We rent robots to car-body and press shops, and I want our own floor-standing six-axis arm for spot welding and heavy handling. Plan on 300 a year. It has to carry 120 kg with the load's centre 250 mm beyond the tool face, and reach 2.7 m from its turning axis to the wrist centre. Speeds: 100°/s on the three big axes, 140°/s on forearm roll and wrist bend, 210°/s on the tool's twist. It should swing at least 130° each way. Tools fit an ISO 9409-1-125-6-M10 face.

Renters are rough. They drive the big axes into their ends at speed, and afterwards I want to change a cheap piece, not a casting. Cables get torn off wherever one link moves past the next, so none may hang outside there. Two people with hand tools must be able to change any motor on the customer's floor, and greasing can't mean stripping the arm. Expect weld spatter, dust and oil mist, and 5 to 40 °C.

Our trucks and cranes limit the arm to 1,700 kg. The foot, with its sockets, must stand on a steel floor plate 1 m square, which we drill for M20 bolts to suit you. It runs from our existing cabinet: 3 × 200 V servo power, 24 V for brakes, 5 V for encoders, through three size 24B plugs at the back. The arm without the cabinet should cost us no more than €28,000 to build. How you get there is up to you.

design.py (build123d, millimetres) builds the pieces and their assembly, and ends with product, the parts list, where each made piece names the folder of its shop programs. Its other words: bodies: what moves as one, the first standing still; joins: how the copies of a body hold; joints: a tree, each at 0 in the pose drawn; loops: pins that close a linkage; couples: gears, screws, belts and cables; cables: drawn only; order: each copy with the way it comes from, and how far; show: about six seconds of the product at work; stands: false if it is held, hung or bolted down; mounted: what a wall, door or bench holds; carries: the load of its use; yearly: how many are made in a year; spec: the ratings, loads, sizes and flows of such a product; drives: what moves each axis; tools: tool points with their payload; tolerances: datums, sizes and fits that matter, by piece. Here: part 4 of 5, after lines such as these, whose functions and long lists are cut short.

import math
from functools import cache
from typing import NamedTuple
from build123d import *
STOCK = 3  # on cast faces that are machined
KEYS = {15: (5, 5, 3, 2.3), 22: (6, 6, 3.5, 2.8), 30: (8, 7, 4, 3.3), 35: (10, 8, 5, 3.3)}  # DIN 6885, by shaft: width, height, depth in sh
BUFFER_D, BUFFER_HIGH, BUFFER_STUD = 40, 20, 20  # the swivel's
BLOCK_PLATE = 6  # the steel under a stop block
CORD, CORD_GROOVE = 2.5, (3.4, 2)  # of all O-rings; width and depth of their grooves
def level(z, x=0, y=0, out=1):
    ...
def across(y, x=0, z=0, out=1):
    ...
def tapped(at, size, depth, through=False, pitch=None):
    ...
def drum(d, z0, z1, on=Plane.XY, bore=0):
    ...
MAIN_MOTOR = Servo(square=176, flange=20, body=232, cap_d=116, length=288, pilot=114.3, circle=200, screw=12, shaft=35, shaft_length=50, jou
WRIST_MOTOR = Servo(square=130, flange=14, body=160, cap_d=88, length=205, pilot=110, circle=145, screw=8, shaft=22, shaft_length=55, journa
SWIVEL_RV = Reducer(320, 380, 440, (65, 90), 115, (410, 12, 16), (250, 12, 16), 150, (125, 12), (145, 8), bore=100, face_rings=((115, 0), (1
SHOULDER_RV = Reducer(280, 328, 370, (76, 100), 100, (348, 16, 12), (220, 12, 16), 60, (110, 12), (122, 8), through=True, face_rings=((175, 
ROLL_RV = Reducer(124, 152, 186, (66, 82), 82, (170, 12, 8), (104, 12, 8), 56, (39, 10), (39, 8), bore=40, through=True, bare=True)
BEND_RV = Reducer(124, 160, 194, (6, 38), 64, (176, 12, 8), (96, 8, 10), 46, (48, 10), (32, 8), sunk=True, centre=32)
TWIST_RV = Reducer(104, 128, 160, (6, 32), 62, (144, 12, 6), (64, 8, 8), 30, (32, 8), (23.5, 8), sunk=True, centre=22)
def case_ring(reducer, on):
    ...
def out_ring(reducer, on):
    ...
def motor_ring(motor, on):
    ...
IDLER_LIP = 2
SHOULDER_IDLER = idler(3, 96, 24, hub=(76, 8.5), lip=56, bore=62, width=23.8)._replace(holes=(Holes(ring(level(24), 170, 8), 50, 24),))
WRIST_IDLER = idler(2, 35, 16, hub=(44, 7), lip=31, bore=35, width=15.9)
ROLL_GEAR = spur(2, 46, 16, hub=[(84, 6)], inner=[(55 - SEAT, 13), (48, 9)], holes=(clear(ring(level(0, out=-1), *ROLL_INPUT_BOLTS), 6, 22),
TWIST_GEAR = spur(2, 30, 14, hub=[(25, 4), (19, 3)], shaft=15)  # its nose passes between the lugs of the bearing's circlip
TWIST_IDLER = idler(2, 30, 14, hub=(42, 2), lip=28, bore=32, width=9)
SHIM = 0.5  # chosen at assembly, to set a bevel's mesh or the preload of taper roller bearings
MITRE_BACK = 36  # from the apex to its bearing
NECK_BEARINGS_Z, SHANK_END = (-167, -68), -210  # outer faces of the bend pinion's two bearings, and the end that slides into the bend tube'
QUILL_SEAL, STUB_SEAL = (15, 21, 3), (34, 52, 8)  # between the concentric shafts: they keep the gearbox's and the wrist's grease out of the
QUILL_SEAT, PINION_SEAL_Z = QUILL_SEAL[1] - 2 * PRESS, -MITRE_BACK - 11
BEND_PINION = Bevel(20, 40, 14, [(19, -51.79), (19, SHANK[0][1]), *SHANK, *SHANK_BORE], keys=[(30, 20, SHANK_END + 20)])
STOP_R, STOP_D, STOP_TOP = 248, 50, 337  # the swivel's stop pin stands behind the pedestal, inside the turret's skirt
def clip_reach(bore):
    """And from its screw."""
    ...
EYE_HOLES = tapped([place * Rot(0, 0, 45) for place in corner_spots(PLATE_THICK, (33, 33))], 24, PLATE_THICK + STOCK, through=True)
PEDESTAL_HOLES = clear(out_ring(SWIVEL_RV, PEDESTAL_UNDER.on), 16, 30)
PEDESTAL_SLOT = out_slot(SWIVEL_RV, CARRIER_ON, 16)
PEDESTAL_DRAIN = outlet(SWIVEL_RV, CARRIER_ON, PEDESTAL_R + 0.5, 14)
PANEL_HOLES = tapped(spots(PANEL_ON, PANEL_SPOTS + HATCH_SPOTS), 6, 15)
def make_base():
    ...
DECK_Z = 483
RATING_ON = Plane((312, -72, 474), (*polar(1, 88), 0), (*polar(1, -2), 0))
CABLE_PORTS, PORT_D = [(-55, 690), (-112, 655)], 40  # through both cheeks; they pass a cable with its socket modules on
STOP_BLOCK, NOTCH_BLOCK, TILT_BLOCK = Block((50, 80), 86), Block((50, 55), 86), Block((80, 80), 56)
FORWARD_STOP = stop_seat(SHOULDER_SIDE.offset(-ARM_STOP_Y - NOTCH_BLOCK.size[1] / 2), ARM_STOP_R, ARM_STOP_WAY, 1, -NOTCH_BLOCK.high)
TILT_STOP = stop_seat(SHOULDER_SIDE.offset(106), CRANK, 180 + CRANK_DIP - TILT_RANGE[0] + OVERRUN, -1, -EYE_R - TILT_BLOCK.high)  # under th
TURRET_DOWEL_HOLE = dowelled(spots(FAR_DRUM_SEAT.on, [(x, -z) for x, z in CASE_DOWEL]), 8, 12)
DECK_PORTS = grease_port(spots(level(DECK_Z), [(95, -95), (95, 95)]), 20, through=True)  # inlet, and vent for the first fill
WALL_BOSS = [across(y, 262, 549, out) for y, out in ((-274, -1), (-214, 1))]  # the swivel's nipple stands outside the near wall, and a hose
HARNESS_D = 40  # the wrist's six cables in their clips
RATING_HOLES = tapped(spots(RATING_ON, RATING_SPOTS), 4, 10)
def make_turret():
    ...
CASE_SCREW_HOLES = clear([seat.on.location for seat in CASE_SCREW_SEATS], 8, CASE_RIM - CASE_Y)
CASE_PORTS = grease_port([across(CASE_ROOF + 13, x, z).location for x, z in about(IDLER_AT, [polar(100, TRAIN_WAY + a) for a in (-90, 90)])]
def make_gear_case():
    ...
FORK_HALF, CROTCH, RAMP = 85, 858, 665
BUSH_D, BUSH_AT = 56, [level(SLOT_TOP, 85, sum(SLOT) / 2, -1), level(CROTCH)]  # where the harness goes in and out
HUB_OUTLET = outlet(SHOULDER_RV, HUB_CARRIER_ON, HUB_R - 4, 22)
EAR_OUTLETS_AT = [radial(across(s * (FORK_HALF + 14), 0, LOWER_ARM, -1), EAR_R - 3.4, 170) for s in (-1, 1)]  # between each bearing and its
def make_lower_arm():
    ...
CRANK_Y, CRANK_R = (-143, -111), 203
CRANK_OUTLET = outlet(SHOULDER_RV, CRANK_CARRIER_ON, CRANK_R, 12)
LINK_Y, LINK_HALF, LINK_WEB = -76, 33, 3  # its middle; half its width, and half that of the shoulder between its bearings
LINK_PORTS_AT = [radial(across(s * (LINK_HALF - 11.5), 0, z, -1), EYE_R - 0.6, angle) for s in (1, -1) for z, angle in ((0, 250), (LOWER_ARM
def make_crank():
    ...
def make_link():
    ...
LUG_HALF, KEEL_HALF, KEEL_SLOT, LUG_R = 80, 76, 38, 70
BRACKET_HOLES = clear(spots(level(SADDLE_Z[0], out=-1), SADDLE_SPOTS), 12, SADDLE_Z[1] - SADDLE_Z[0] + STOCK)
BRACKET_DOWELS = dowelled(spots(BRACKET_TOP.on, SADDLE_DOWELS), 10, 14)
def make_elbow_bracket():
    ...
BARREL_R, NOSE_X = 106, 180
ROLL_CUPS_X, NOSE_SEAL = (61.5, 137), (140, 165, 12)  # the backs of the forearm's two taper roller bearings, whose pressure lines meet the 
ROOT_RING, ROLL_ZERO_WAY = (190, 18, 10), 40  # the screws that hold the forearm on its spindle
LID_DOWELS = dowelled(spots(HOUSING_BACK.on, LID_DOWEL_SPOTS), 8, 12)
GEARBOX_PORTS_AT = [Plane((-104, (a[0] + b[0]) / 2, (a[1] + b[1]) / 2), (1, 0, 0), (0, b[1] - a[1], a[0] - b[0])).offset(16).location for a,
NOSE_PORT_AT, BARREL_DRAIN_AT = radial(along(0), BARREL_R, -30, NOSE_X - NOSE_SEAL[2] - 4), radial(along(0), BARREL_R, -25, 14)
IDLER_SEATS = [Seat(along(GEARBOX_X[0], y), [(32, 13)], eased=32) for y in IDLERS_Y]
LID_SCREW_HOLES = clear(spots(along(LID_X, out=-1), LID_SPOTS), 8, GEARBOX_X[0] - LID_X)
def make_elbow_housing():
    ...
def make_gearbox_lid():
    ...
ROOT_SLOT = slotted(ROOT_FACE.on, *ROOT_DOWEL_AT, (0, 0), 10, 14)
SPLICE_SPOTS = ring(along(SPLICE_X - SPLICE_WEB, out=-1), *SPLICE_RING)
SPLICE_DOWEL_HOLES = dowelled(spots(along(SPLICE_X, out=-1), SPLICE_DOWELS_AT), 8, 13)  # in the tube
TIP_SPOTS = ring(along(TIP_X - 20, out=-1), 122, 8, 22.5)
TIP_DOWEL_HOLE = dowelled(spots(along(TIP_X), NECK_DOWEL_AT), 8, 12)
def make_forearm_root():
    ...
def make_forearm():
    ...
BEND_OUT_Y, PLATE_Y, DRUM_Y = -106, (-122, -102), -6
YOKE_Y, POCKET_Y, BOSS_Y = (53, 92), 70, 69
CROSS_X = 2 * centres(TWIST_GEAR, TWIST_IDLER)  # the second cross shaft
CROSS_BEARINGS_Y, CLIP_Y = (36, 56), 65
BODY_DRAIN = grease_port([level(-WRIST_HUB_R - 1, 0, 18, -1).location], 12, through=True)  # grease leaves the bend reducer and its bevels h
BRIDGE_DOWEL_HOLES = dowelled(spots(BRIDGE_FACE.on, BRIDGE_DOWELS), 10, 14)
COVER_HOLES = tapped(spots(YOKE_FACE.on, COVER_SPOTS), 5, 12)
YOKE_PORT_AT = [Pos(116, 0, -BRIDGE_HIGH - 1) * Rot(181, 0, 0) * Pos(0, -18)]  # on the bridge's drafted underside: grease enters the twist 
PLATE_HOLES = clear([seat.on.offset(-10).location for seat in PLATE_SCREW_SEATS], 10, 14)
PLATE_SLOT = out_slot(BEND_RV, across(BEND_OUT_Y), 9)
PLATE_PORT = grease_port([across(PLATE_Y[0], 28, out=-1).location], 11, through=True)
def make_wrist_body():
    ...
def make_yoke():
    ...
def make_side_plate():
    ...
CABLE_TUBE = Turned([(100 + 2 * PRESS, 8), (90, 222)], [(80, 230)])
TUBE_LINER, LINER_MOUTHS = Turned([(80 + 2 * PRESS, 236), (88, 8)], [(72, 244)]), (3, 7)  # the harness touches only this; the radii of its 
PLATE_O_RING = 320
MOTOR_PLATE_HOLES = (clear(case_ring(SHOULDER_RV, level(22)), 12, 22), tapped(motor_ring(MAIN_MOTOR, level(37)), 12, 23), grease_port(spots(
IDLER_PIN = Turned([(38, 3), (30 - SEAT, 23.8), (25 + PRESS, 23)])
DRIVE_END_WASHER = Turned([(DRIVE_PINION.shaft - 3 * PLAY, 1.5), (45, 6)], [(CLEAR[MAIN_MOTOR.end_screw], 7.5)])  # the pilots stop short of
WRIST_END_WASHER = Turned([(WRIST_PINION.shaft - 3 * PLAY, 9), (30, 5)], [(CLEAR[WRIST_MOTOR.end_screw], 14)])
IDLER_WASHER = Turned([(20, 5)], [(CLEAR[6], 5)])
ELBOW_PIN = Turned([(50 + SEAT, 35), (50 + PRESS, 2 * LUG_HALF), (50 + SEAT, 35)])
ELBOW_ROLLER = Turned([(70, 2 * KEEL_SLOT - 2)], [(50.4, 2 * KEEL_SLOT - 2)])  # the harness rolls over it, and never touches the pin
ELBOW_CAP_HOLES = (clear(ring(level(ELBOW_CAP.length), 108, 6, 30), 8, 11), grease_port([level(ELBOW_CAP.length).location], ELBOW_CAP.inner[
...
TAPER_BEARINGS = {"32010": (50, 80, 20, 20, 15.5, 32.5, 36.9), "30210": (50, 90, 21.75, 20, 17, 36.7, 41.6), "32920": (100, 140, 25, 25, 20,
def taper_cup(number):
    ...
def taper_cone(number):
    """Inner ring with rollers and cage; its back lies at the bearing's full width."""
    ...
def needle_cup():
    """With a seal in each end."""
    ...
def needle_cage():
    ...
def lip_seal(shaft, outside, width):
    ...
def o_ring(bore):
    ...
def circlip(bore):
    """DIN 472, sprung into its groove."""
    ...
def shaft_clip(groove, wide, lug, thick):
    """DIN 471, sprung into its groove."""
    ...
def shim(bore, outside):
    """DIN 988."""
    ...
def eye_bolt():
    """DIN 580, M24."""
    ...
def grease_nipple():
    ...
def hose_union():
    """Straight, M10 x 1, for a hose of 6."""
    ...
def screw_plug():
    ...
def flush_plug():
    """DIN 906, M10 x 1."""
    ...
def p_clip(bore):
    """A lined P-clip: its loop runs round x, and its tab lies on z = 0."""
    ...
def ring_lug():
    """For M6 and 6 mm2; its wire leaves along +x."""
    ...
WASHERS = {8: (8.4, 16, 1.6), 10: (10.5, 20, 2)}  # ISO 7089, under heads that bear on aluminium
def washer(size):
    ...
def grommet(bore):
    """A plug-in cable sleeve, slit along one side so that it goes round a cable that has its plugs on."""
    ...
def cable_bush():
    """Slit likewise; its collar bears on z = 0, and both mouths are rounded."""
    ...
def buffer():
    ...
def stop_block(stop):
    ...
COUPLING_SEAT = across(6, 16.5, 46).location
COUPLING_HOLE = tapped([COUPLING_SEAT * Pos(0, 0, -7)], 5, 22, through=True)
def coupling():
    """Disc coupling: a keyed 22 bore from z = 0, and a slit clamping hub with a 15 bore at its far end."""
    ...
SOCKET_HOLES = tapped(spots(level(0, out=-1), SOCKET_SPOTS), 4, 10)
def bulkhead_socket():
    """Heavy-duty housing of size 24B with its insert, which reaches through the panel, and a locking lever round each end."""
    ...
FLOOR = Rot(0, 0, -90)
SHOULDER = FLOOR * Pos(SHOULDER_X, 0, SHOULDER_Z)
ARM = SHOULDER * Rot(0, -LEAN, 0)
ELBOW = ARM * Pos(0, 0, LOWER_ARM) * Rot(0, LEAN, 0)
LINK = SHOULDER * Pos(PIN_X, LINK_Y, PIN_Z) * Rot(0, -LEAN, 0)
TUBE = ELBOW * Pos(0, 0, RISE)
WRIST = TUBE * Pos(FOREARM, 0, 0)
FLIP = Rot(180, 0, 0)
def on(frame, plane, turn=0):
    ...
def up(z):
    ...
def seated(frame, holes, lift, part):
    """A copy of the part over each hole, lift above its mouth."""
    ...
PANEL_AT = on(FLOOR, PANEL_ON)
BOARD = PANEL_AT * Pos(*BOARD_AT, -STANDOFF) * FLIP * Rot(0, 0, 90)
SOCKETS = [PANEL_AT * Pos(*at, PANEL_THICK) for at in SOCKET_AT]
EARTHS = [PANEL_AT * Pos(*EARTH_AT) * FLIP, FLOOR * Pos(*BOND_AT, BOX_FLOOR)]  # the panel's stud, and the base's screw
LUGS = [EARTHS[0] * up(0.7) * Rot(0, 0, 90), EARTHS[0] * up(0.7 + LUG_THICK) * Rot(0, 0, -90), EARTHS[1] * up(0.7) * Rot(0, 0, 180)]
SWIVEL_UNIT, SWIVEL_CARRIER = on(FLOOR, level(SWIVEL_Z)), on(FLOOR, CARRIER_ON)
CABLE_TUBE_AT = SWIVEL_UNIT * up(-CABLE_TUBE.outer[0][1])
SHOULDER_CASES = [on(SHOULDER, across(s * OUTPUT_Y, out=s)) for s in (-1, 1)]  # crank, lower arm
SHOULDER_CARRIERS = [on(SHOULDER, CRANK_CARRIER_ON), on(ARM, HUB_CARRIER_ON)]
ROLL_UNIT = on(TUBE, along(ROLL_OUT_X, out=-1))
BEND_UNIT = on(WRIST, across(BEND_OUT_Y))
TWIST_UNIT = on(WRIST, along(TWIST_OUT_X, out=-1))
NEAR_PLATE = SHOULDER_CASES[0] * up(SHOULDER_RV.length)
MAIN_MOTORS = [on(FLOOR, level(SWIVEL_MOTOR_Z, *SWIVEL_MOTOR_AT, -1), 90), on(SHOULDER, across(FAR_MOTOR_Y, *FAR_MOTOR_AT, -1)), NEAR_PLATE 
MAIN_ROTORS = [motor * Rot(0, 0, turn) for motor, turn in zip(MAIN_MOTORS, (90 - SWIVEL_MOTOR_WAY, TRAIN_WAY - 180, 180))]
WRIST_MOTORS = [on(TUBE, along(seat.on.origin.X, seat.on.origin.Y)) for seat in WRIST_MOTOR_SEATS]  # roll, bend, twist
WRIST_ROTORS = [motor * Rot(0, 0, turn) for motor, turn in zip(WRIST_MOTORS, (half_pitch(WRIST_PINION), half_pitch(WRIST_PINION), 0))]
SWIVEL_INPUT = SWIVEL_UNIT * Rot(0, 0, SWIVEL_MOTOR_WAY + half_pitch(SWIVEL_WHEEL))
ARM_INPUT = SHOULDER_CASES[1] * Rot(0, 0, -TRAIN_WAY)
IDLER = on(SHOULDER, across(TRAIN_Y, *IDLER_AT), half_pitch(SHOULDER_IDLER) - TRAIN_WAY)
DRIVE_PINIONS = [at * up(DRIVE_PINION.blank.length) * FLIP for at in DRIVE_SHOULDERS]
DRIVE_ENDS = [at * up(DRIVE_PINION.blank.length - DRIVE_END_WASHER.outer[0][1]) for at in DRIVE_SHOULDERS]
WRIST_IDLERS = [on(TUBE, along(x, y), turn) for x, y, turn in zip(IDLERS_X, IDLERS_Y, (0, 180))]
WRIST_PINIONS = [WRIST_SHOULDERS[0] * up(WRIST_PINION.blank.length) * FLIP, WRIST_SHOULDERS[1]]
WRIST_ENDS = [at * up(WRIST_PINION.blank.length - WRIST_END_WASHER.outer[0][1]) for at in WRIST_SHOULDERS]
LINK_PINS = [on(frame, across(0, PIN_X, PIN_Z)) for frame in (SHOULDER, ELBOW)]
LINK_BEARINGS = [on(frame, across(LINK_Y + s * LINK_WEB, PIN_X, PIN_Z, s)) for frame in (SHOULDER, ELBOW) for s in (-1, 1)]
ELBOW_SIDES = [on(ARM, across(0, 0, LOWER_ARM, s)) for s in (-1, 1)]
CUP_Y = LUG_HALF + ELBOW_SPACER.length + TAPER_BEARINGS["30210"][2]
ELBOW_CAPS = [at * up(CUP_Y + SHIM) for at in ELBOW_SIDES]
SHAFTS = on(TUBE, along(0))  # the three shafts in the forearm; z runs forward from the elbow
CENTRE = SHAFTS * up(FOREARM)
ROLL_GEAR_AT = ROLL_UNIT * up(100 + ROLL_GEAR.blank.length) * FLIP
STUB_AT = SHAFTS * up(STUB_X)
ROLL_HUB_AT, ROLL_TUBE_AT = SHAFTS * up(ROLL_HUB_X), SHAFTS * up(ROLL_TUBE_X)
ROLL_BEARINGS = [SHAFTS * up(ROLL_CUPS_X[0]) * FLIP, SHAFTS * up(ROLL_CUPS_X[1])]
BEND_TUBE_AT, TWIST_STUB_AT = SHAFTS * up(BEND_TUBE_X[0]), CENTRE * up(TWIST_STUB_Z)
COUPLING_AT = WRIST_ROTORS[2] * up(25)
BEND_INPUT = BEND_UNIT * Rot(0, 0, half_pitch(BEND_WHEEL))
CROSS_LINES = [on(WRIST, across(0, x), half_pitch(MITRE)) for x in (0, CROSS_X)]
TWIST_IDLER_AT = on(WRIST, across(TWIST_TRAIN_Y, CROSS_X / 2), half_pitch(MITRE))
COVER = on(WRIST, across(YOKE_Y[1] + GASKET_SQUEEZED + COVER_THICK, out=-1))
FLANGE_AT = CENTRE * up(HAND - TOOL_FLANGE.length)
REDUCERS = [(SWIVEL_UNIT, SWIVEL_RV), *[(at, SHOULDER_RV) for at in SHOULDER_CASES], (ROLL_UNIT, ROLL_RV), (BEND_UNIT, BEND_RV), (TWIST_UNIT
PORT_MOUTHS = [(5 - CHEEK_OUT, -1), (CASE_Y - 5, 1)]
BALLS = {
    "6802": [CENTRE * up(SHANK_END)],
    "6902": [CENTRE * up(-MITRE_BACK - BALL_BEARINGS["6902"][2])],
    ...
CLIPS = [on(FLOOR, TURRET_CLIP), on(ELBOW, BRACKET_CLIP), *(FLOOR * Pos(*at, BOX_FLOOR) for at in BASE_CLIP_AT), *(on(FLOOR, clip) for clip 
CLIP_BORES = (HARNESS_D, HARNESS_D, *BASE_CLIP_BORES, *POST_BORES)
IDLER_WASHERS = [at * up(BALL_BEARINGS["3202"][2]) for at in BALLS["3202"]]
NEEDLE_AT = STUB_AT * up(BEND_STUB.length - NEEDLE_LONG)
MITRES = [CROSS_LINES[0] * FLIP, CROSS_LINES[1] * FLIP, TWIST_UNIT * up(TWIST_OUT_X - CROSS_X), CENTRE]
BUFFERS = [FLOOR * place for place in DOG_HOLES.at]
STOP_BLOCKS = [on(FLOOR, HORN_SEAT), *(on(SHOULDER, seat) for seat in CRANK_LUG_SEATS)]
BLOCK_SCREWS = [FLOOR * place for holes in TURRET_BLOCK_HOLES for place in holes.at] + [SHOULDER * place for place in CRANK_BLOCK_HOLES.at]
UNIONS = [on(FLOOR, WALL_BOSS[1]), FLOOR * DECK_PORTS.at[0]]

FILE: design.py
NIPPLES = [on(FLOOR, WALL_BOSS[0]), NEAR_PLATE * MOTOR_PLATE_HOLES[2].at[0], SHOULDER * CASE_PORTS.at[0], TUBE * GEARBOX_PORTS_AT[0], TUBE * NOSE_PORT_AT,
           WRIST * PLATE_PORT.at[0], WRIST * YOKE_PORT_AT[0], COVER * COVER_PORTS.at[0], *(at * ELBOW_CAP_HOLES[1].at[0] for at in ELBOW_CAPS), *(LINK * place for place in LINK_PORTS_AT[:2])]
DRAINS = [FLOOR * DECK_PORTS.at[1], NEAR_PLATE * MOTOR_PLATE_HOLES[2].at[1], SHOULDER * CASE_PORTS.at[1], TUBE * GEARBOX_PORTS_AT[1], TUBE * BARREL_DRAIN_AT, COVER * COVER_PORTS.at[1],
          WRIST * BODY_DRAIN.at[0], FLANGE_AT * TOOL_FLANGE_HOLES[3].at[0], FLOOR * PEDESTAL_DRAIN[0].at[0]]
OUTLETS = [SHOULDER * CRANK_OUTLET[0].at[0], ARM * HUB_OUTLET[0].at[0], *(ARM * place for place in EAR_OUTLETS_AT), *(LINK * place for place in LINK_PORTS_AT[2:])]


def plug_places(motors, motor, which, turns):
    z, high, _ = motor.sockets[which]
    return [on(place, across(-high, 0, z, -1), turn) for place, turn in zip(motors, turns)]


MAIN_PLUGS = [plug_places(MAIN_MOTORS, MAIN_MOTOR, 0, (210, 180, 0)), plug_places(MAIN_MOTORS, MAIN_MOTOR, 1, (180, 180, 0))]
WRIST_PLUGS = [plug_places(WRIST_MOTORS, WRIST_MOTOR, 0, (180, 0, 90)), plug_places(WRIST_MOTORS, WRIST_MOTOR, 1, (180, 0, 180))]


def keyed(frame, keys, k):
    shaft, length, z = keys[k]
    return frame * up(z) * parallel_key(shaft, length)


def sealed(k):
    """The lip seal of a reducer, in its place."""
    return REDUCERS[k][0] * up(REDUCERS[k][1].span[0] + 1) * reducer_seal(REDUCERS[k][1])


def ringed(k):
    return REDUCERS[k][0] * up(REDUCERS[k][1].groove) * reducer_o_ring(REDUCERS[k][1])


def face_ring(carrier, unit, k):
    bore, x = unit.face_rings[k]
    return carrier * Pos(x, 0, CORD_GROOVE[1] / 2) * o_ring(bore)


def bolted_case(k, lift, length):
    """The ring of screws through a reducer's flange; their heads bear at lift, on the side away from the seat."""
    at, unit = REDUCERS[k]
    return [at * place * cap_screw(unit.case_bolts[2], length) for place in case_ring(unit, level(lift, out=1 if unit.groove < unit.flange[0] else -1))]


if __name__ == "__main__":
    assembly = Compound(children=[
        FLOOR * make_base(),  # Base-1
        *seated(FLOOR, EYE_HOLES, 0, eye_bolt()),  # Eye bolt
        FLOOR * Pos(-STOP_R, 0, STOP_TOP - SWIVEL_STOP.length) * make_swivel_stop(),  # Swivel stop-1
        *[at * buffer() for at in BUFFERS],  # Buffer
        on(FLOOR, FORWARD_STOP) * stop_block(NOTCH_BLOCK),  # Notch block-1
        on(FLOOR, TILT_STOP) * stop_block(TILT_BLOCK),  # Tilt block-1
        *[at * stop_block(STOP_BLOCK) for at in STOP_BLOCKS],  # Stop block
        *[at * up(BLOCK_PLATE) * cap_screw(6, 16) for at in BLOCK_SCREWS],  # Block screw
        CABLE_TUBE_AT * make_cable_tube(),  # Cable tube-1
        CABLE_TUBE_AT * up(CABLE_TUBE.length - TUBE_LINER.outer[0][1]) * make_tube_liner(),  # Tube liner-1
        PANEL_AT * make_connector_panel(),  # Connector panel-1
        *seated(FLOOR, PANEL_HOLES, PANEL_THICK, cap_screw(6, 16)),  # Panel screw
        *[at * bulkhead_socket() for at in SOCKETS],  # Panel socket
        *[at * place * up(PANEL_THICK) * cap_screw(4, 12) for at in SOCKETS for place in SOCKET_HOLES.at],  # Socket screw
        *[at * cap_screw(6, 16) for at in (PANEL_AT * Pos(*EARTH_AT, PANEL_THICK), EARTHS[1] * up(0.7 + LUG_THICK))],  # Earth screw
        *[at * drum(11, 0, 0.7, bore=6.4) for at in EARTHS],  # Earth washer
        *[at * ring_lug() for at in LUGS],  # Earth lug
        EARTHS[0] * up(0.7 + 2 * LUG_THICK) * hexagon(10, 5.2, 6),  # Earth nut-1
        PANEL_AT * make_battery_cover(),  # Battery cover-1
        *[BOARD * Pos(*spot, -STANDOFF) * hexagon(5.5, STANDOFF, 3) for spot in BOARD_SPOTS],  # Standoff
        *[BOARD * Pos(*spot, -STANDOFF - PANEL_THICK) * FLIP * cap_screw(3, 8) for spot in BOARD_SPOTS],  # Standoff screw
        BOARD * make_battery_board(),  # Battery board-1
        *[BOARD * Pos(*spot, BOARD_THICK) * cap_screw(3, 6) for spot in BOARD_SPOTS],  # Board screw

        SWIVEL_CARRIER * reducer_carrier(SWIVEL_RV),  # Swivel reducer carrier-1
        face_ring(SWIVEL_CARRIER, SWIVEL_RV, 0),  # Pedestal O-ring-1
        face_ring(SWIVEL_CARRIER, SWIVEL_RV, 1),  # Drain O-ring-1
        FLOOR * PEDESTAL_SLOT.at * up(-15) * dowel(12, 30),  # Pedestal dowel-1
        SWIVEL_UNIT * reducer_case(SWIVEL_RV),  # Swivel reducer case-1
        sealed(0),  # Swivel reducer seal-1
        SWIVEL_INPUT * make_swivel_reducer_input(),  # Swivel reducer input-1
        ringed(0),  # Swivel reducer O-ring-1
        *seated(FLOOR, PEDESTAL_HOLES, 0, cap_screw(16, 55)),  # Pedestal screw
        *bolted_case(0, SWIVEL_RV.flange[0], 50),  # Swivel case screw
        SWIVEL_INPUT * up(SWIVEL_INPUT_TOP) * make_swivel_wheel(),  # Swivel wheel-1
        *seated(SWIVEL_INPUT, SWIVEL_INPUT_HOLES, 12, cap_screw(8, 25)),  # Swivel wheel screw
        FLOOR * make_turret(),  # Turret-1
        FLOOR * up(DECK_Z + STOCK - 1) * FLIP * lip_seal(90, 110, 12),  # Deck seal-1
        on(FLOOR, RATING_ON) * make_rating_plate(),  # Rating plate-1
        *seated(FLOOR, RATING_HOLES, RATING_THICK, cap_screw(4, 8)),  # Rating screw

        *[at * motor_frame(MAIN_MOTOR) for at in MAIN_MOTORS],  # Main motor frame
        *[at * motor_stator(MAIN_MOTOR) for at in MAIN_MOTORS],  # Main motor stator
        *[at * motor_rotor(MAIN_MOTOR) for at in MAIN_ROTORS],  # Main motor rotor
        *[at * motor_bearing(MAIN_MOTOR) for at in MAIN_MOTORS],  # Main motor bearing
        *[at * motor_brake(MAIN_MOTOR) for at in MAIN_MOTORS],  # Main motor brake
        *[at * motor_encoder(MAIN_MOTOR) for at in MAIN_MOTORS],  # Main motor encoder
        *[at * angle_plug(MAIN_MOTOR.sockets[0][2]) for at in MAIN_PLUGS[0]],  # Main motor power plug
        *[at * angle_plug(MAIN_MOTOR.sockets[1][2]) for at in MAIN_PLUGS[1]],  # Main motor signal plug
        *[at * up(-1) * o_ring(115) for at in MAIN_MOTORS],  # Main motor O-ring
        *[at * place * cap_screw(12, 40) for at in MAIN_MOTORS for place in motor_ring(MAIN_MOTOR, level(-MAIN_MOTOR.flange, out=-1))],  # Main motor screw
        *[at * make_drive_pinion() for at in DRIVE_PINIONS],  # Drive pinion
        *[at * make_drive_end_washer() for at in DRIVE_ENDS],  # Drive end washer
        *[at * up(DRIVE_END_WASHER.length) * cap_screw(10, 25) for at in DRIVE_ENDS],  # Drive end screw

        *[at * reducer_case(SHOULDER_RV) for at in SHOULDER_CASES],  # Shoulder reducer case
        *[at * reducer_carrier(SHOULDER_RV) for at in SHOULDER_CARRIERS],  # Shoulder reducer carrier
        *[sealed(k) for k in (1, 2)],  # Shoulder reducer seal
        *[ringed(k) for k in (1, 2)],  # Shoulder reducer O-ring
        *[face_ring(at, SHOULDER_RV, 0) for at in SHOULDER_CARRIERS],  # Inner carrier O-ring
        *[face_ring(at, SHOULDER_RV, 1) for at in SHOULDER_CARRIERS],  # Outer carrier O-ring
        SHOULDER_CASES[0] * make_crank_reducer_input(),  # Crank reducer input-1
        ARM_INPUT * make_arm_reducer_input(),  # Arm reducer input-1

        *[at * place * cap_screw(16, 110) for at in SHOULDER_CARRIERS for place in out_ring(SHOULDER_RV, level(SHOULDER_RV.heads))],  # Carrier screw
        *[at * Pos(SHOULDER_RV.dowel[0], 0, -15) * dowel(12, 30) for at in SHOULDER_CARRIERS],  # Carrier dowel
        NEAR_PLATE * make_motor_plate(),  # Motor plate-1
        NEAR_PLATE * up(1) * o_ring(PLATE_O_RING),  # Motor plate O-ring-1
        *seated(NEAR_PLATE, MOTOR_PLATE_HOLES[0], 0, cap_screw(12, 70)),  # Motor plate screw
        *bolted_case(2, SHOULDER_RV.length, 45),  # Arm reducer screw
        SHOULDER * make_gear_case(),  # Gear case-1
        *seated(FLOOR, TURRET_DOWEL_HOLE, -11, dowel(8, 24)),  # Gear case dowel
        *seated(SHOULDER, CASE_SCREW_HOLES, 0, cap_screw(8, 30)),  # Gear case screw
        IDLER * make_shoulder_idler(),  # Shoulder idler-1
        IDLER * up(SHOULDER_IDLER.groove[1] + 0.05) * circlip(62),  # Shoulder idler clip-1
        IDLER * up(IDLER_LIP - IDLER_PIN.outer[0][1]) * make_idler_pin(),  # Idler pin-1
        *[at * ball_inner("3206") for at in BALLS["3206"]],  # Idler bearing inner
        *[at * ball_outer("3206") for at in BALLS["3206"]],  # Idler bearing outer

        ARM * make_lower_arm(),  # Lower arm-1
        SHOULDER * make_crank(),  # Crank-1
        *[at * ball_inner("61830") for at in BALLS["61830"]],  # Hub bearing inner
        *[at * ball_outer("61830") for at in BALLS["61830"]],  # Hub bearing outer
        LINK * make_link(),  # Link-1
        *[at * up(CRANK_Y[0]) * make_link_pin() for at in LINK_PINS],  # Link pin
        *[at * up(CRANK_Y[1]) * make_link_spacer() for at in LINK_PINS],  # Link spacer
        *[at * taper_cup("32010") for at in LINK_BEARINGS],  # Link bearing cup
        *[at * taper_cone("32010") for at in LINK_BEARINGS],  # Link bearing cone
        *[at * up(LINK_HALF - LINK_WEB) * FLIP * lip_seal(*LINK_SEAL) for at in LINK_BEARINGS],  # Link seal
        *[at * up(-CONE_SPACER.length) * make_cone_spacer() for at in LINK_BEARINGS[1::2]],  # Cone spacer
        *[at * up(TAPER_BEARINGS["32010"][2]) * make_link_washer() for at in LINK_BEARINGS[1::2]],  # Link washer
        *[at * up(TAPER_BEARINGS["32010"][2] + LINK_WASHER.length) * cap_screw(16, 40) for at in LINK_BEARINGS[1::2]],  # Link screw

        ELBOW * make_elbow_bracket(),  # Elbow bracket-1
        ELBOW_SIDES[1] * up(-ELBOW_PIN.length / 2) * make_elbow_pin(),  # Elbow pin-1
        ELBOW_SIDES[1] * up(-ELBOW_ROLLER.length / 2) * make_elbow_roller(),  # Elbow roller-1
        *[at * up(LUG_HALF) * make_elbow_spacer() for at in ELBOW_SIDES],  # Elbow spacer
        *[at * up(FORK_HALF + 1) * lip_seal(70, 90, 10) for at in ELBOW_SIDES],  # Elbow seal
        *[at * up(CUP_Y) * FLIP * taper_cup("30210") for at in ELBOW_SIDES],  # Elbow bearing cup
        *[at * up(CUP_Y) * FLIP * taper_cone("30210") for at in ELBOW_SIDES],  # Elbow bearing cone
        *[at * up(CUP_Y) * shim(70, 90) for at in ELBOW_SIDES],  # Elbow shim
        *[at * make_elbow_cap() for at in ELBOW_CAPS],  # Elbow cap
        *[screw for at in ELBOW_CAPS for screw in seated(at, ELBOW_CAP_HOLES[0], 0, cap_screw(8, 25))],  # Elbow cap screw
        *seated(ELBOW, BRACKET_DOWELS, -12, dowel(10, 24)),  # Saddle dowel
        *seated(ELBOW, BRACKET_HOLES, 0, cap_screw(12, 50)),  # Saddle screw
        TUBE * make_elbow_housing(),  # Elbow housing-1
        TUBE * make_gearbox_lid(),  # Gearbox lid-1
        *seated(TUBE, LID_DOWELS, -11, dowel(8, 24)),  # Lid dowel
        *seated(TUBE, LID_SCREW_HOLES, 0, cap_screw(8, 40)),  # Lid screw
        on(TUBE, IDLER_SEATS[0].on.offset(-13)) * make_roll_idler_pin(),  # Roll idler pin-1
        on(TUBE, IDLER_SEATS[1].on.offset(-13)) * make_bend_idler_pin(),  # Bend idler pin-1
        *[at * make_wrist_idler() for at in WRIST_IDLERS],  # Wrist idler
        *[at * ball_inner("3202") for at in BALLS["3202"]],  # Gearbox bearing inner
        *[at * ball_set("3202") for at in BALLS["3202"]],  # Gearbox bearing balls
        *[at * ball_ring("3202") for at in BALLS["3202"]],  # Gearbox bearing outer
        *[at * up(WRIST_IDLER.groove[1] + 0.05) * circlip(35) for at in WRIST_IDLERS],  # Wrist idler clip
        *[at * make_idler_washer() for at in IDLER_WASHERS],  # Idler washer
        IDLER_WASHERS[0] * up(IDLER_WASHER.length) * cap_screw(6, 70),  # Roll idler screw-1
        IDLER_WASHERS[1] * up(IDLER_WASHER.length) * cap_screw(6, 45),  # Bend idler screw-1
        *[at * motor_frame(WRIST_MOTOR) for at in WRIST_MOTORS],  # Wrist motor frame
        *[at * motor_stator(WRIST_MOTOR) for at in WRIST_MOTORS],  # Wrist motor stator
        *[at * motor_rotor(WRIST_MOTOR) for at in WRIST_ROTORS],  # Wrist motor rotor
        *[at * motor_bearing(WRIST_MOTOR) for at in WRIST_MOTORS],  # Wrist motor bearing
        *[at * motor_brake(WRIST_MOTOR) for at in WRIST_MOTORS],  # Wrist motor brake
        *[at * motor_encoder(WRIST_MOTOR) for at in WRIST_MOTORS],  # Wrist motor encoder
        *[at * angle_plug(WRIST_MOTOR.sockets[0][2]) for at in WRIST_PLUGS[0]],  # Wrist motor power plug
        *[at * angle_plug(WRIST_MOTOR.sockets[1][2]) for at in WRIST_PLUGS[1]],  # Wrist motor signal plug
        *[at * up(-1) * o_ring(110) for at in WRIST_MOTORS],  # Wrist motor O-ring
        *[at * place * cap_screw(8, 35) for at in WRIST_MOTORS for place in motor_ring(WRIST_MOTOR, level(-WRIST_MOTOR.flange, out=-1))],  # Wrist motor screw
        *[at * make_wrist_pinion() for at in WRIST_PINIONS],  # Wrist pinion
        *[at * make_wrist_end_washer() for at in WRIST_ENDS],  # Wrist end washer
        *[at * up(WRIST_END_WASHER.length) * cap_screw(8, 30) for at in WRIST_ENDS],  # Wrist end screw

        ROLL_UNIT * reducer_case(ROLL_RV),  # Roll reducer case-1
        ROLL_UNIT * reducer_carrier(ROLL_RV),  # Roll reducer carrier-1
        ROLL_UNIT * make_roll_reducer_input(),  # Roll reducer input-1
        ringed(3),  # Roll reducer O-ring-1
        *bolted_case(3, ROLL_RV.length, 35),  # Roll case screw
        ROLL_GEAR_AT * make_roll_gear(),  # Roll gear-1
        *seated(ROLL_GEAR_AT, ROLL_GEAR.holes[0], 0, cap_screw(6, 35)),  # Roll gear screw
        *[ROLL_UNIT * place * cap_screw(8, 80) for place in out_ring(ROLL_RV, level(ROLL_RV.heads))],  # Roll carrier screw
        ROLL_HUB_AT * make_roll_hub(),  # Roll hub-1
        *seated(ROLL_HUB_AT, ROLL_HUB_HOLES[1], -11, cap_screw(10, 30)),  # Roll hub screw
        *seated(ROLL_HUB_AT, ROLL_HUB_HOLES[2], -33, dowel(10, 24)),  # Roll hub dowel
        ROLL_HUB_AT * ROLL_HUB_SLOT.at * up(-8) * dowel(10, 20),  # Roll carrier dowel-1
        ROLL_HUB_AT * up(ROLL_HUB.length) * shim(100, 120),  # Roll shim-1
        ROLL_BEARINGS[0] * taper_cup("32920"),  # Rear roll bearing cup-1
        ROLL_BEARINGS[0] * taper_cone("32920"),  # Rear roll bearing cone-1
        ROLL_BEARINGS[1] * taper_cup("32924"),  # Front roll bearing cup-1
        ROLL_BEARINGS[1] * taper_cone("32924"),  # Front roll bearing cone-1
        SHAFTS * up(NOSE_X) * FLIP * lip_seal(*NOSE_SEAL),  # Nose seal-1
        ROLL_TUBE_AT * make_roll_tube(),  # Roll tube-1
        *seated(ROLL_TUBE_AT, ROLL_TUBE_HOLES[2], -9, cap_screw(8, 35)),  # Root screw
        TUBE * ROOT_SLOT.at * up(-13) * dowel(10, 24),  # Root dowel-1
        TUBE * make_forearm_root(),  # Forearm root-1
        TUBE * make_forearm(),  # Forearm-1
        *[TUBE * place * washer(10) for place in SPLICE_SPOTS],  # Splice washer
        *[TUBE * place * up(WASHERS[10][2]) * cap_screw(10, 70) for place in SPLICE_SPOTS],  # Splice screw
        *seated(TUBE, SPLICE_DOWEL_HOLES, -12, dowel(8, 24)),  # Splice dowel

        STUB_AT * up(4) * make_bend_gear(),  # Bend gear-1
        STUB_AT * up(2.47) * shaft_clip(28.6, 3.5, 5, 1.5),  # Bend clip-1
        STUB_AT * make_bend_stub(),  # Bend stub-1
        keyed(STUB_AT, BEND_STUB_KEYS, 0),  # Bend key-1
        BEND_TUBE_AT * make_bend_tube(),  # Bend tube-1
        SHAFTS * up(BEND_SLEEVE_X) * make_bend_sleeve(),  # Bend sleeve-1
        *[BEND_TUBE_AT * place * up(-6) * spring_pin(6) for place in BEND_TUBE_HOLES.at[:-2]],  # Tube pin
        *seated(SHAFTS * up(BEND_SLEEVE_X), BEND_SLEEVE_HOLES[0], -7.5, spring_pin(6)),  # Tube pin
        *[SHAFTS * up(x) * make_shaft_bush() for x in BUSH_X],  # Shaft bush
        *[at * ball_inner("6006") for at in BALLS["6006"]],  # Stub bearing inner
        *[at * ball_outer("6006") for at in BALLS["6006"]],  # Stub bearing outer
        *[at * ball_inner("6007") for at in BALLS["6007"]],  # Tube bearing inner
        *[at * ball_outer("6007") for at in BALLS["6007"]],  # Tube bearing outer
        CENTRE * make_bend_pinion(),  # Bend pinion-1
        keyed(CENTRE, BEND_PINION.keys, 0),  # Bend key-2
        CENTRE * up(NECK_BEARINGS_Z[1]) * shim(30, 42),  # Pinion shim-1
        CENTRE * up(NECK_BEARINGS_Z[0] - 1.53) * shaft_clip(28.6, 3.5, 5, 1.5),  # Bend clip-2
        CENTRE * up(NECK_BEARINGS_Z[0] - 2.03) * circlip(62),  # Neck clip-1
        BALLS["6206"][1] * up(16) * make_pinion_spacer(),  # Pinion spacer-1
        *[at * ball_inner("6206") for at in BALLS["6206"]],  # Neck bearing inner
        *[at * ball_outer("6206") for at in BALLS["6206"]],  # Neck bearing outer
        COUPLING_AT * coupling(),  # Coupling-1
        COUPLING_AT * COUPLING_SEAT * cap_screw(5, 20),  # Coupling screw-1
        SHAFTS * up(TWIST_SHAFT_X[0]) * make_twist_shaft(),  # Twist shaft-1
        NEEDLE_AT * needle_cup(),  # Needle bearing cup-1
        NEEDLE_AT * needle_cage(),  # Needle bearing cage-1
        *[at * lip_seal(*QUILL_SEAL) for at in (STUB_AT * up(BEND_STUB.inner[0][1]) * FLIP, CENTRE * up(PINION_SEAL_Z))],  # Quill seal
        ROLL_TUBE_AT * up(ROLL_TUBE.inner[0][1]) * FLIP * lip_seal(*STUB_SEAL),  # Stub seal-1
        SHAFTS * up(TWIST_SLEEVE_X) * make_twist_sleeve(),  # Twist sleeve-1
        *seated(SHAFTS * up(TWIST_SLEEVE_X), TWIST_SLEEVE_HOLES[0], -24, spring_pin(24)),  # Sleeve pin
        TWIST_STUB_AT * make_twist_stub(),  # Twist stub-1
        *[at * ball_inner("6802") for at in BALLS["6802"]],  # Shank bearing inner
        *[at * ball_outer("6802") for at in BALLS["6802"]],  # Shank bearing outer
        *[at * ball_inner("6902") for at in BALLS["6902"]],  # Mitre bearing inner
        *[at * ball_outer("6902") for at in BALLS["6902"]],  # Mitre bearing outer

        WRIST * make_wrist_body(),  # Wrist body-1
        *seated(TUBE, TIP_DOWEL_HOLE, -11, dowel(8, 24)),  # Neck dowel
        *[TUBE * place * washer(8) for place in TIP_SPOTS],  # Neck washer
        *[TUBE * place * up(WASHERS[8][2]) * cap_screw(8, 35) for place in TIP_SPOTS],  # Neck screw
        BEND_UNIT * reducer_case(BEND_RV),  # Bend reducer case-1
        BEND_UNIT * reducer_carrier(BEND_RV),  # Bend reducer carrier-1
        sealed(4),  # Bend reducer seal-1
        BEND_INPUT * make_bend_reducer_input(),  # Bend reducer input-1
        ringed(4),  # Bend reducer O-ring-1
        *bolted_case(4, BEND_RV.flange[0] + 8, 40),  # Bend case screw
        BEND_INPUT * up(-BEND_OUT_Y) * make_bend_wheel(),  # Bend wheel-1
        WRIST * make_yoke(),  # Yoke-1
        *[at * ball_inner("6010") for at in BALLS["6010"]],  # Yoke bearing inner
        *[at * ball_outer("6010") for at in BALLS["6010"]],  # Yoke bearing outer
        WRIST * make_side_plate(),  # Side plate-1
        *[WRIST * place * cap_screw(10, 25) for place in PLATE_HOLES.at[:BEND_RV.out_bolts[1]]],  # Bend output screw
        *[WRIST * place * cap_screw(10, 30) for place in PLATE_HOLES.at[BEND_RV.out_bolts[1]:]],  # Bridge screw
        *seated(WRIST, BRIDGE_DOWEL_HOLES, -13, dowel(10, 24)),  # Bridge dowel
        WRIST * PLATE_SLOT.at * up(-8) * dowel(10, 20),  # Bend output dowel-1
        on(WRIST, across(YOKE_Y[1] + GASKET_THICK, out=-1)) * make_yoke_gasket(),  # Yoke gasket-1
        COVER * make_yoke_cover(),  # Yoke cover-1
        *seated(WRIST, COVER_HOLES, GASKET_SQUEEZED + COVER_THICK, cap_screw(5, 12)),  # Cover screw
        *[at * make_mitre_gear() for at in MITRES],  # Mitre gear
        *[MITRES[k] * up(-MITRE_BACK) * shim(15, 21) for k in (0, 1, 3)],  # Mitre shim
        *[line * up(CROSS_SHAFT_Y) * make_cross_shaft() for line in CROSS_LINES],  # Cross shaft
        *[keyed(line * up(CROSS_SHAFT_Y), CROSS_SHAFT_KEYS, k) for line in CROSS_LINES for k in (0, 1)],  # Twist key
        *[keyed(TWIST_STUB_AT, TWIST_STUB_KEYS, k) for k in (0, 1)],  # Twist key
        *[at * ball_inner("6002") for at in BALLS["6002"]],  # Cross bearing inner
        *[at * ball_outer("6002") for at in BALLS["6002"]],  # Cross bearing outer
        *[line * up(CLIP_Y + 0.05) * circlip(32) for line in CROSS_LINES],  # Circlip
        *[line * up(CLIP_Y + TWIST_GEAR.blank.length) * FLIP * make_twist_gear() for line in CROSS_LINES],  # Twist gear
        *[line * up(CLIP_Y + TWIST_GEAR.blank.length + 0.05) * shaft_clip(14.3, 2.2, 3.6, 1) for line in CROSS_LINES],  # Gear clip
        TWIST_IDLER_AT * make_twist_idler(),  # Twist idler-1
        on(WRIST, across(YOKE_Y[0] + 1, CROSS_X / 2)) * make_twist_idler_pin(),  # Twist idler pin-1
        TWIST_IDLER_AT * up(TWIST_IDLER.groove[1] + 0.05) * circlip(32),  # Circlip-3
        TWIST_IDLER_AT * up(TWIST_IDLER.groove[1] + 0.05) * shaft_clip(14.3, 2.2, 3.6, 1),  # Gear clip-3
        TWIST_UNIT * reducer_case(TWIST_RV),  # Twist reducer case-1
        TWIST_UNIT * reducer_carrier(TWIST_RV),  # Twist reducer carrier-1
        sealed(5),  # Twist reducer seal-1
        TWIST_UNIT * make_twist_reducer_input(),  # Twist reducer input-1
        ringed(5),  # Twist reducer O-ring-1
        *bolted_case(5, TWIST_RV.flange[0] + 6, 35),  # Twist case screw
        FLANGE_AT * make_tool_flange(),  # Tool flange-1
        *seated(FLANGE_AT, TOOL_FLANGE_HOLES[2], 0, cap_screw(8, 20)),  # Flange screw
        FLANGE_AT * FLANGE_SLOT.at * up(-18) * dowel(8, 18),  # Flange dowel-1
        *[at * p_clip(HARNESS_D) for at in (*CLIPS[:2], CLIPS[4])],  # Harness clip
        CLIPS[2] * p_clip(CLIP_BORES[2]),  # Power clip-1
        CLIPS[3] * p_clip(CLIP_BORES[3]),  # Signal clip-1
        CLIPS[5] * p_clip(CLIP_BORES[5]),  # Branch clip-1
        *[at * Pos(0, -clip_reach(bore), 2) * cap_screw(6, 14) for at, bore in zip(CLIPS, CLIP_BORES)],  # Clip screw
        *[on(FLOOR, across(y, *CABLE_PORTS[0], s)) * grommet(21) for y, s in PORT_MOUTHS],  # Power sleeve
        *[on(FLOOR, across(y, *CABLE_PORTS[1], s)) * grommet(8) for y, s in PORT_MOUTHS],  # Signal sleeve
        *[on(ARM, at) * cable_bush() for at in BUSH_AT],  # Cable bush
        *[at * grease_nipple() for at in NIPPLES],  # Grease nipple
        *[at * hose_union() for at in UNIONS],  # Hose union
        *[at * screw_plug() for at in DRAINS],  # Drain plug
        *[at * flush_plug() for at in OUTLETS],  # Outlet plug
    ])


# ---------------------------------------------------------------- the product
ORANGE, BLACK = "#f4552b paint", "black paint"
FORWARD, BACK, LEFT, RIGHT, UP, DOWN = [0, -1, 0], [0, 1, 0], [1, 0, 0], [-1, 0, 0], [0, 0, 1], [0, 0, -1]


def point(frame, *at):
    return [round(v, 3) for v in (frame * Pos(*at) if at else frame).position]


def way(frame, *direction):
    return [round(v, 6) for v in (frame * Pos(*direction)).position - frame.position]


def copies(name, last, first=1):
    return [f"{name}-{k}" for k in range(first, last + 1)]


def made(material, finish, *names):
    return {name: {"folder": name.lower().replace(" ", "_"), "material": material, "finish": finish} for name in names}


def bought(name, grams, material="steel", finish="steel", **more):
    return {"bought": name, "grams": grams, "material": material, "finish": finish, **more}


def threads(*sets):
    return [{"male": False, "d": holes.thread, "pitch": holes.pitch, "from": point(place), "to": point(place, 0, 0, -holes.depth)} for holes in sets for place in holes.at]


def stud(d, pitch, length):
    return [{"male": True, "d": d, "pitch": pitch, "from": [0, 0, 0], "to": [0, 0, -length]}]


MOTOR_PARTS = ("frame", "stator", "rotor", "bearing", "brake", "encoder", "power plug", "signal plug")


def motor_pieces(kind, servo, name, grams):
    looks = [("aluminium", BLACK), ("steel", "copper"), ("steel", "steel"), ("steel", "steel"), ("steel", "blackened steel"), *[("aluminium", BLACK)] * 3]
    parts = {f"{kind} motor {part}": bought(name, mass, *look) for part, mass, look in zip(MOTOR_PARTS, grams, looks)}
    parts[f"{kind} motor rotor"]["threads"] = threads(servo.end_hole(servo.shaft_length))
    return parts


def seal_piece(sizes, grams):
    return bought("rotary shaft seal {} x {} x {}, nbr".format(*sizes), grams, "rubber", "black rubber")


def reducer_pieces(kind, name, unit, case, carrier, seal=0, finishes=("steel", "steel")):
    return {f"{kind} reducer case": bought(name, case, finish=finishes[0]),
            f"{kind} reducer carrier": bought(name, carrier, finish=finishes[1], **({} if unit.through else {"threads": threads(*carrier_holes(unit))})),
            **({} if unit.bare else {f"{kind} reducer seal": seal_piece((unit.out_d, unit.out_d + 12, 6), seal)}),
            f"{kind} reducer O-ring": {"bought": f"ORING {unit.body_d - 4}x2.5"}}


def bearing_pieces(kind, name, grams, parts=("inner", "outer")):
    return {f"{kind} bearing {part}": bought(name, mass) for part, mass in zip(parts, grams)}


def motor(kind, k, parts=MOTOR_PARTS):
    return [f"{kind} motor {part}-{k}" for part in parts]


def motor_body(kind, k, turning=("rotor",)):
    """All of a motor that stands still, with its O-ring and screws."""
    return motor(kind, k, [part for part in MOTOR_PARTS if part not in turning] + ["O-ring"]) + copies(f"{kind} motor screw", 4 * k, 4 * k - 3)


def pinion(kind, k):
    return [f"{kind} {part}-{k}" for part in ("pinion", "end washer", "end screw")]


def reducer(kind, k=1, parts=("case", "carrier", "input")):
    return [f"{kind} reducer {part}-{k}" for part in parts]


def reducer_body(kind, k=1):
    return reducer(kind, k, ("case", "seal", "O-ring"))


def carrier_rings(k):
    return [f"{which} carrier O-ring-{k}" for which in ("Inner", "Outer")]


def bearing(kind, k=1, parts=("inner", "outer")):
    return [f"{kind} bearing {part}-{k}" for part in parts]


TAPER, NEEDLE, THREE_PART = ("cone", "cup"), ("cage", "cup"), ("inner", "balls", "outer")
SWIVEL_NAME = "hollow cycloidal reducer, size 320C, 35.6:1, 3136 N m, with main bearings"
SHOULDER_NAME = "cycloidal reducer, size 450E, 171:1, 4410 N m, with main bearings"
ROLL_NAME = "hollow cycloidal reducer, size A35, 59:1, 879 N m, without output bearing"
BEND_NAME = "cycloidal reducer, size 80N, 41:1, 784 N m, with main bearings"
TWIST_NAME = "cycloidal reducer, size 42N, 81:1, 412 N m, with main bearings"

SCREWS = {"M3x6": ["Board"], "M3x8": ["Standoff"], "M4x8": ["Rating"], "M4x12": ["Socket"], "M5x12": ["Cover"], "M6x14": ["Clip"], "M6x16": ["Panel", "Earth", "Block"], "M6x45": ["Bend idler"], "M6x70": ["Roll idler"],
          "M8x30": ["Gear case"], "M8x35": ["Wrist motor"], "M8x40": ["Lid"],
          "M5x20 12.9": ["Coupling"], "M6x35 12.9": ["Twist case", "Roll gear"], "M8x20 12.9": ["Flange"], "M8x25 12.9": ["Swivel wheel", "Elbow cap"], "M8x30 12.9": ["Wrist end"], "M8x35 12.9": ["Roll case", "Neck", "Root"], "M8x40 12.9": ["Bend case"],
          "M8x80 12.9": ["Roll carrier"], "M10x25 12.9": ["Bend output", "Drive end"], "M10x30 12.9": ["Roll hub", "Bridge"], "M10x70 12.9": ["Splice"], "M12x40 12.9": ["Main motor"], "M12x45 12.9": ["Arm reducer"],
          "M12x50 12.9": ["Saddle"], "M12x70 12.9": ["Motor plate"], "M16x40 12.9": ["Link"], "M16x50 12.9": ["Swivel case"], "M16x55 12.9": ["Pedestal"], "M16x110 12.9": ["Carrier"]}
DOWELS = {"8x18": ["Flange"], "8x24": ["Gear case", "Lid", "Neck", "Splice"], "10x20": ["Bend output", "Roll carrier"], "10x24": ["Saddle", "Bridge", "Root", "Roll hub"], "12x30": ["Carrier", "Pedestal"]}

pieces = {
    **made("ductile iron", ORANGE, "Base", "Turret", "Gear case", "Lower arm", "Crank", "Link", "Wrist body", "Yoke", "Side plate"),
    **made("ductile iron EN-GJS-800-10", ORANGE, "Elbow bracket"),
    **made("aluminium A356", ORANGE, "Elbow housing", "Gearbox lid", "Forearm root", "Forearm"),
    **made("steel C45", ORANGE, "Motor plate", "Elbow cap", "Link washer", "Link spacer", "Elbow spacer", "Roll tube"),
    **made("steel C45", "steel", "Cable tube", "Idler pin", "Roll idler pin", "Bend idler pin", "Roll hub", "Bend stub", "Bend sleeve", "Twist sleeve", "Twist stub", "Pinion spacer", "Cone spacer", "Cross shaft", "Twist idler pin",
           "Drive end washer", "Wrist end washer", "Idler washer"),
    **made("hardened shaft steel", "steel", "Bend tube", "Twist shaft"),
    **made("steel C45", "blackened steel", "Tool flange"),
    **made("alloy steel 42CrMo4", ORANGE, "Elbow pin", "Link pin"),
    **made("case-hardening steel 16MnCr5", "steel", "Drive pinion", "Swivel wheel", "Shoulder idler", "Wrist pinion", "Wrist idler", "Roll gear", "Bend gear", "Twist gear", "Twist idler", "Mitre gear", "Bend wheel", "Bend pinion"),
    **made("mild steel S235", ORANGE, "Swivel stop", "Connector panel", "Battery cover", "Yoke cover"),
    **made("rubber", "black rubber", "Yoke gasket"),
    **made("aluminium 5052-H32", "#a8402e paint", "Rating plate"),
    **made("acetal (POM)", "white plastic", "Shaft bush"),
    **made("acetal (POM)", "black plastic", "Elbow roller", "Tube liner"),
    **made("FR4", "green plastic", "Battery board"),
    **motor_pieces("Main", MAIN_MOTOR, "AC servo motor 7 kW 200 V 2000 rpm (3000 at most) 33.4 N m, with 24 V brake 44 N m, shaft seal, thermal protector and absolute encoder", (8800, 11500, 7500, 260, 3500, 700, 220, 110)),
    **motor_pieces("Wrist", WRIST_MOTOR, "AC servo motor 2 kW 200 V 2000 rpm (3000 at most) 9.55 N m, with 24 V brake 13.7 N m, shaft seal, thermal protector and absolute encoder", (2300, 3300, 2000, 110, 1100, 350, 100, 50)),
    **reducer_pieces("Swivel", SWIVEL_NAME, SWIVEL_RV, 25000, 44000, 180),
    **reducer_pieces("Shoulder", SHOULDER_NAME, SHOULDER_RV, 17500, 45000, 160, ("steel", ORANGE)),
    **reducer_pieces("Roll", ROLL_NAME, ROLL_RV, 3200, 6000),
    **reducer_pieces("Bend", BEND_NAME, BEND_RV, 4000, 5100, 45, (ORANGE, "steel")),
    **reducer_pieces("Twist", TWIST_NAME, TWIST_RV, 2400, 3600, 35, (ORANGE, "steel")),
    "Swivel reducer input": bought(SWIVEL_NAME, 10000, threads=threads(SWIVEL_INPUT_HOLES)),
    "Crank reducer input": bought(SHOULDER_NAME, 2100),
    "Arm reducer input": bought(SHOULDER_NAME, 2100, threads=threads(MAIN_MOTOR.end_hole(ARM_INPUT_END))),
    "Roll reducer input": bought(ROLL_NAME, 1100, threads=threads(ROLL_INPUT_HOLES)),
    "Bend reducer input": bought(BEND_NAME, 500),
    "Twist reducer input": bought(TWIST_NAME, 280),
    **bearing_pieces("Hub", "ball bearing 61830-2RS, 150 x 190 x 20, static 61 kN", (450, 700)),
    **bearing_pieces("Idler", "double row ball bearing 3206-2RS C3, 30 x 62 x 23.8", (100, 190)),
    **bearing_pieces("Gearbox", "double row ball bearing 3202 C3, 15 x 35 x 15.9", (22, 14, 30), THREE_PART),
    **bearing_pieces("Link", "taper roller bearing 32010, 50 x 80 x 20, static 88 kN", (245, 125), TAPER),
    **bearing_pieces("Elbow", "taper roller bearing 30210, 50 x 90 x 21.75, static 91 kN", (360, 180), TAPER),
    **bearing_pieces("Rear roll", "taper roller bearing 32920, 100 x 140 x 25, static 204 kN", (740, 410), TAPER),
    **bearing_pieces("Front roll", "taper roller bearing 32924, 120 x 165 x 29, static 305 kN", (1150, 650), TAPER),
    **bearing_pieces("Stub", "ball bearing 6006-2RS, 30 x 55 x 13", (40, 80)),
    **bearing_pieces("Tube", "ball bearing 6007-2RS, 35 x 62 x 14", (55, 105)),
    **bearing_pieces("Neck", "ball bearing 6206-2RS, 30 x 62 x 16", (65, 135)),
    **bearing_pieces("Yoke", "ball bearing 6010-2RS, 50 x 80 x 16", (95, 165)),
    **bearing_pieces("Cross", "ball bearing 6002-2RS C3, 15 x 32 x 9", (10, 20)),
    **bearing_pieces("Needle", "needle bearing 15 x 21 x 16, HK1516-2RS", (10, 5), NEEDLE),
    **{f"{kind} bearing {part}": {"bought": f"BEARING {number}"} for kind, number in (("Shank", 6802), ("Mitre", 6902)) for part in ("inner", "outer")},
    "Deck seal": seal_piece((90, 110, 12), 60),
    "Elbow seal": seal_piece((70, 90, 10), 40),
    "Link seal": seal_piece(LINK_SEAL, 28),
    "Nose seal": seal_piece(NOSE_SEAL, 120),
    "Quill seal": seal_piece(QUILL_SEAL, 1.3),
    "Stub seal": seal_piece(STUB_SEAL, 15),
    "Main motor O-ring": {"bought": "ORING 115x2.5"},
    "Wrist motor O-ring": {"bought": "ORING 110x2.5"},
    "Motor plate O-ring": {"bought": f"ORING {PLATE_O_RING}x2.5"},
    **{f"{use} O-ring": {"bought": f"ORING {bore}x{CORD}"} for use, (bore, _) in zip(("Pedestal", "Drain", "Inner carrier", "Outer carrier"), SWIVEL_RV.face_rings + SHOULDER_RV.face_rings)},
    **{f"{use} shim": bought(f"shim ring {size} x {SHIM}, DIN 988", grams) for use, size, grams in (("Elbow", "70 x 90", 10), ("Roll", "100 x 120", 13.5), ("Pinion", "30 x 42", 2.7), ("Mitre", "15 x 21", 0.7))},
    **{f"{use} washer": {"bought": f"ISO7089 M{size}"} for use, size in (("Neck", 8), ("Splice", 10))},
    "Coupling": bought("clamping disc coupling 52 x 56, bores 22 (keyed) and 15, 30 N m", 620, threads=threads(COUPLING_HOLE)),
    "Circlip": bought("circlip for a 32 bore, DIN 472", 2, "spring steel", "blackened steel", flexible=True),
    **{f"{use} clip": bought("circlip for a 62 bore, DIN 472", 11, "spring steel", "blackened steel", flexible=True) for use in ("Neck", "Shoulder idler")},
    "Wrist idler clip": bought("circlip for a 35 bore, DIN 472", 3.3, "spring steel", "blackened steel", flexible=True),
    "Bend clip": bought("circlip for a 30 shaft, DIN 471", 3.3, "spring steel", "blackened steel", flexible=True),
    "Gear clip": bought("circlip for a 15 shaft, DIN 471", 0.7, "spring steel", "blackened steel", flexible=True),
    **{f"{use} key": bought(f"parallel key {KEYS[shaft][0]} x {KEYS[shaft][1]} x {length}, round ends, DIN 6885", round(KEYS[shaft][0] * KEYS[shaft][1] * length * 0.0072, 1))
       for use, (shaft, length, _) in (("Bend", BEND_STUB_KEYS[0]), ("Twist", CROSS_SHAFT_KEYS[0]))},
    **{f"{use} dowel": {"bought": f"ISO2338 {size}"} for size, uses in DOWELS.items() for use in uses},
    **{f"{use} pin": bought(f"slotted spring pin ISO 8752 {SPRING_PIN} x {length}, heavy duty", round(0.06 * length, 1), "spring steel", "blackened steel") for use, length in (("Tube", 6), ("Sleeve", 24))},
    **{f"{use} screw": {"bought": f"ISO4762 {size}", "finish": BLACK if use == "Main motor" else ORANGE if use in ("Motor plate", "Elbow cap", "Saddle", "Neck", "Bend output", "Bridge", "Twist case") else "steel"} for size, uses in SCREWS.items() for use in uses},
    "Earth washer": bought("toothed lock washer 6.4, DIN 6797", 0.3, "spring steel"),
    "Earth nut": {"bought": "ISO4032 M6"},
    "Earth lug": bought("ring terminal M6 for 6 mm2, DIN 46234", 1.6, "copper"),
    "Standoff": bought("hexagon standoff M3 x 10, tapped through", 1.6, "brass", "brass", threads=threads(tapped([level(STANDOFF).location], 3, STANDOFF))),
    "Eye bolt": bought("eye bolt DIN580 M24, 1800 kg, steel C15E", 809, finish=ORANGE, threads=stud(24, 3, 36)),
    "Buffer": bought(f"polyurethane stop buffer {BUFFER_D} x {BUFFER_HIGH} with M8 stud", 48, "rubber", "black rubber", threads=stud(8, 1.25, BUFFER_STUD)),
    **{f"{use} block": bought("polyurethane stop buffer {} x {} x {}, 95 Shore A, bonded to a steel plate".format(*stop.size, stop.high), grams, "rubber", "black rubber")
       for use, stop, grams in (("Stop", STOP_BLOCK, 560), ("Notch", NOTCH_BLOCK, 380), ("Tilt", TILT_BLOCK, 680))},
    **{f"{use} clip": bought(f"rubber-lined P-clip {bore} x 15, M6", round(0.6 * bore)) for use, bore in zip(("Power", "Signal", "Harness", "Branch"), CLIP_BORES[2:])},
    "Power sleeve": bought(f"slit cable sleeve 21 for a {PORT_D} hole", 19, "rubber", "black rubber"),
    "Signal sleeve": bought(f"slit cable sleeve 8 for a {PORT_D} hole", 25, "rubber", "black rubber"),
    "Cable bush": bought(f"slit cable bush {HARNESS_D} for a {BUSH_D} hole, with collar", 42, "rubber", "black rubber"),
    "Grease nipple": bought("straight grease nipple M10x1", 7, threads=stud(10, 1, 5.5)),
    "Hose union": bought("straight push-in fitting M10x1 for a 6 mm grease hose", 10, "brass", "brass", threads=stud(10, 1, 7)),
    "Drain plug": bought("socket screw plug M10x1, DIN 908", 7, finish="blackened steel", threads=stud(10, 1, 8)),
    "Outlet plug": bought("taper screw plug DIN906 M10x1, steel, hexagon socket 5", 3.9, finish=ORANGE, threads=stud(10, 1, 8)),
    "Panel socket": bought("keyed heavy-duty bulkhead socket, size 24B, modular insert with contacts to 100 A, 690 V", 420, "aluminium", "grey paint", threads=threads(SOCKET_HOLES)),
}

bodies = {
    "base": ["Base-1"],
    "turret": ["Turret-1", "Deck seal-1", "Rating plate-1", *copies("Rating screw", 4), *reducer_body("Swivel"), *copies("Swivel case screw", 12), *motor_body("Main", 1), *motor_body("Main", 2), *motor_body("Main", 3),
               *reducer_body("Shoulder", 1), *reducer_body("Shoulder", 2), "Motor plate-1", "Motor plate O-ring-1", *copies("Motor plate screw", 16), *copies("Arm reducer screw", 16), "Gear case-1", "Gear case dowel-1",
               *copies("Gear case screw", 10), "Idler pin-1", "Idler bearing inner-1", *copies("Grease nipple", 3), *copies("Drain plug", 3), "Harness clip-1", "Clip screw-1", *copies("Power sleeve", 2), *copies("Signal sleeve", 2),
               *copies("Buffer", 2), "Notch block-1", "Tilt block-1", "Stop block-1", *copies("Block screw", 6), "Harness clip-3", "Branch clip-1", *copies("Clip screw", 6, 5), *copies("Hose union", 2)],
    "swivel input": ["Swivel reducer input-1", "Swivel wheel-1", *copies("Swivel wheel screw", 6)],
    "swivel rotor": ["Main motor rotor-1", *pinion("Drive", 1)],
    "arm rotor": ["Main motor rotor-2", *pinion("Drive", 2)],
    "arm idler": ["Shoulder idler-1", "Idler bearing outer-1", "Shoulder idler clip-1"],
    "arm input": ["Arm reducer input-1", *pinion("Drive", 3)],
    "crank rotor": ["Main motor rotor-3", "Crank reducer input-1"],
    "lower arm": ["Lower arm-1", "Shoulder reducer carrier-2", *copies("Carrier screw", 24, 13), "Carrier dowel-2", *carrier_rings(2), *copies("Outlet plug", 4, 2), "Hub bearing outer-1", *copies("Cable bush", 2),
                  *copies("Elbow seal", 2), *copies("Elbow bearing cup", 2), *copies("Elbow shim", 2), *copies("Elbow cap", 2), *copies("Elbow cap screw", 12), *copies("Grease nipple", 10, 9)],
    "crank": ["Crank-1", "Shoulder reducer carrier-1", *copies("Carrier screw", 12), "Carrier dowel-1", *carrier_rings(1), "Outlet plug-1", "Hub bearing inner-1", *copies("Stop block", 3, 2), *copies("Block screw", 10, 7),
              "Link pin-1", "Link spacer-1", *copies("Link bearing cone", 2), "Cone spacer-1", "Link washer-1", "Link screw-1"],
    "link": ["Link-1", *copies("Link bearing cup", 4), *copies("Link seal", 4), *copies("Grease nipple", 12, 11), *copies("Outlet plug", 6, 5)],
    "elbow": ["Elbow housing-1", "Elbow bracket-1", "Elbow pin-1", *copies("Elbow spacer", 2), *copies("Elbow bearing cone", 2), "Link pin-2", "Link spacer-2", *copies("Link bearing cone", 4, 3), "Cone spacer-2", "Link washer-2", "Link screw-2",
              *copies("Saddle dowel", 2), *copies("Saddle screw", 8), "Gearbox lid-1", *copies("Lid dowel", 2), *copies("Lid screw", 12), *motor_body("Wrist", 1), *motor_body("Wrist", 2, ("rotor", "bearing")), *motor_body("Wrist", 3),
              "Roll idler pin-1", "Bend idler pin-1", *copies("Gearbox bearing inner", 2), *copies("Idler washer", 2), "Roll idler screw-1", "Bend idler screw-1", *reducer("Roll", 1, ("case", "O-ring")), *copies("Roll case screw", 12),
              "Rear roll bearing cup-1", "Front roll bearing cup-1", "Nose seal-1", *copies("Grease nipple", 5, 4), *copies("Drain plug", 5, 4), "Harness clip-2", "Clip screw-2"],
    "cable roller": ["Elbow roller-1"],
    "roll rotor": ["Wrist motor rotor-1", *pinion("Wrist", 1)],
    "roll idler": ["Wrist idler-1", "Wrist idler clip-1", *bearing("Gearbox", 1, THREE_PART[1:])],
    "roll input": ["Roll reducer input-1", "Roll gear-1", *copies("Roll gear screw", 6), "Stub bearing outer-1"],
    "forearm": ["Forearm root-1", "Forearm-1", *copies("Splice screw", 12), *copies("Splice washer", 12), *copies("Splice dowel", 2), "Roll tube-1", *copies("Root screw", ROOT_RING[1]), "Root dowel-1",
                "Rear roll bearing cone-1", "Front roll bearing cone-1", "Roll shim-1", "Roll hub-1", *copies("Roll hub screw", 6), "Roll hub dowel-1", "Roll reducer carrier-1", "Roll carrier dowel-1", *copies("Roll carrier screw", 12), "Tube bearing outer-1", "Stub seal-1",
                "Wrist body-1", "Neck dowel-1", *copies("Neck washer", 8), *copies("Neck screw", 8), *copies("Neck bearing outer", 2), "Neck clip-1", *reducer_body("Bend"), *copies("Bend case screw", 12), "Yoke bearing inner-1",
                *copies("Cross bearing outer", 2), "Circlip-1", "Drain plug-7"],
    "bend motor bearing": ["Wrist motor bearing-2"],
    "bend rotor": ["Wrist motor rotor-2", *pinion("Wrist", 2)],
    "bend idler bearing": ["Gearbox bearing balls-2"],
    "bend idler": ["Wrist idler-2", "Wrist idler clip-2", "Gearbox bearing outer-2"],
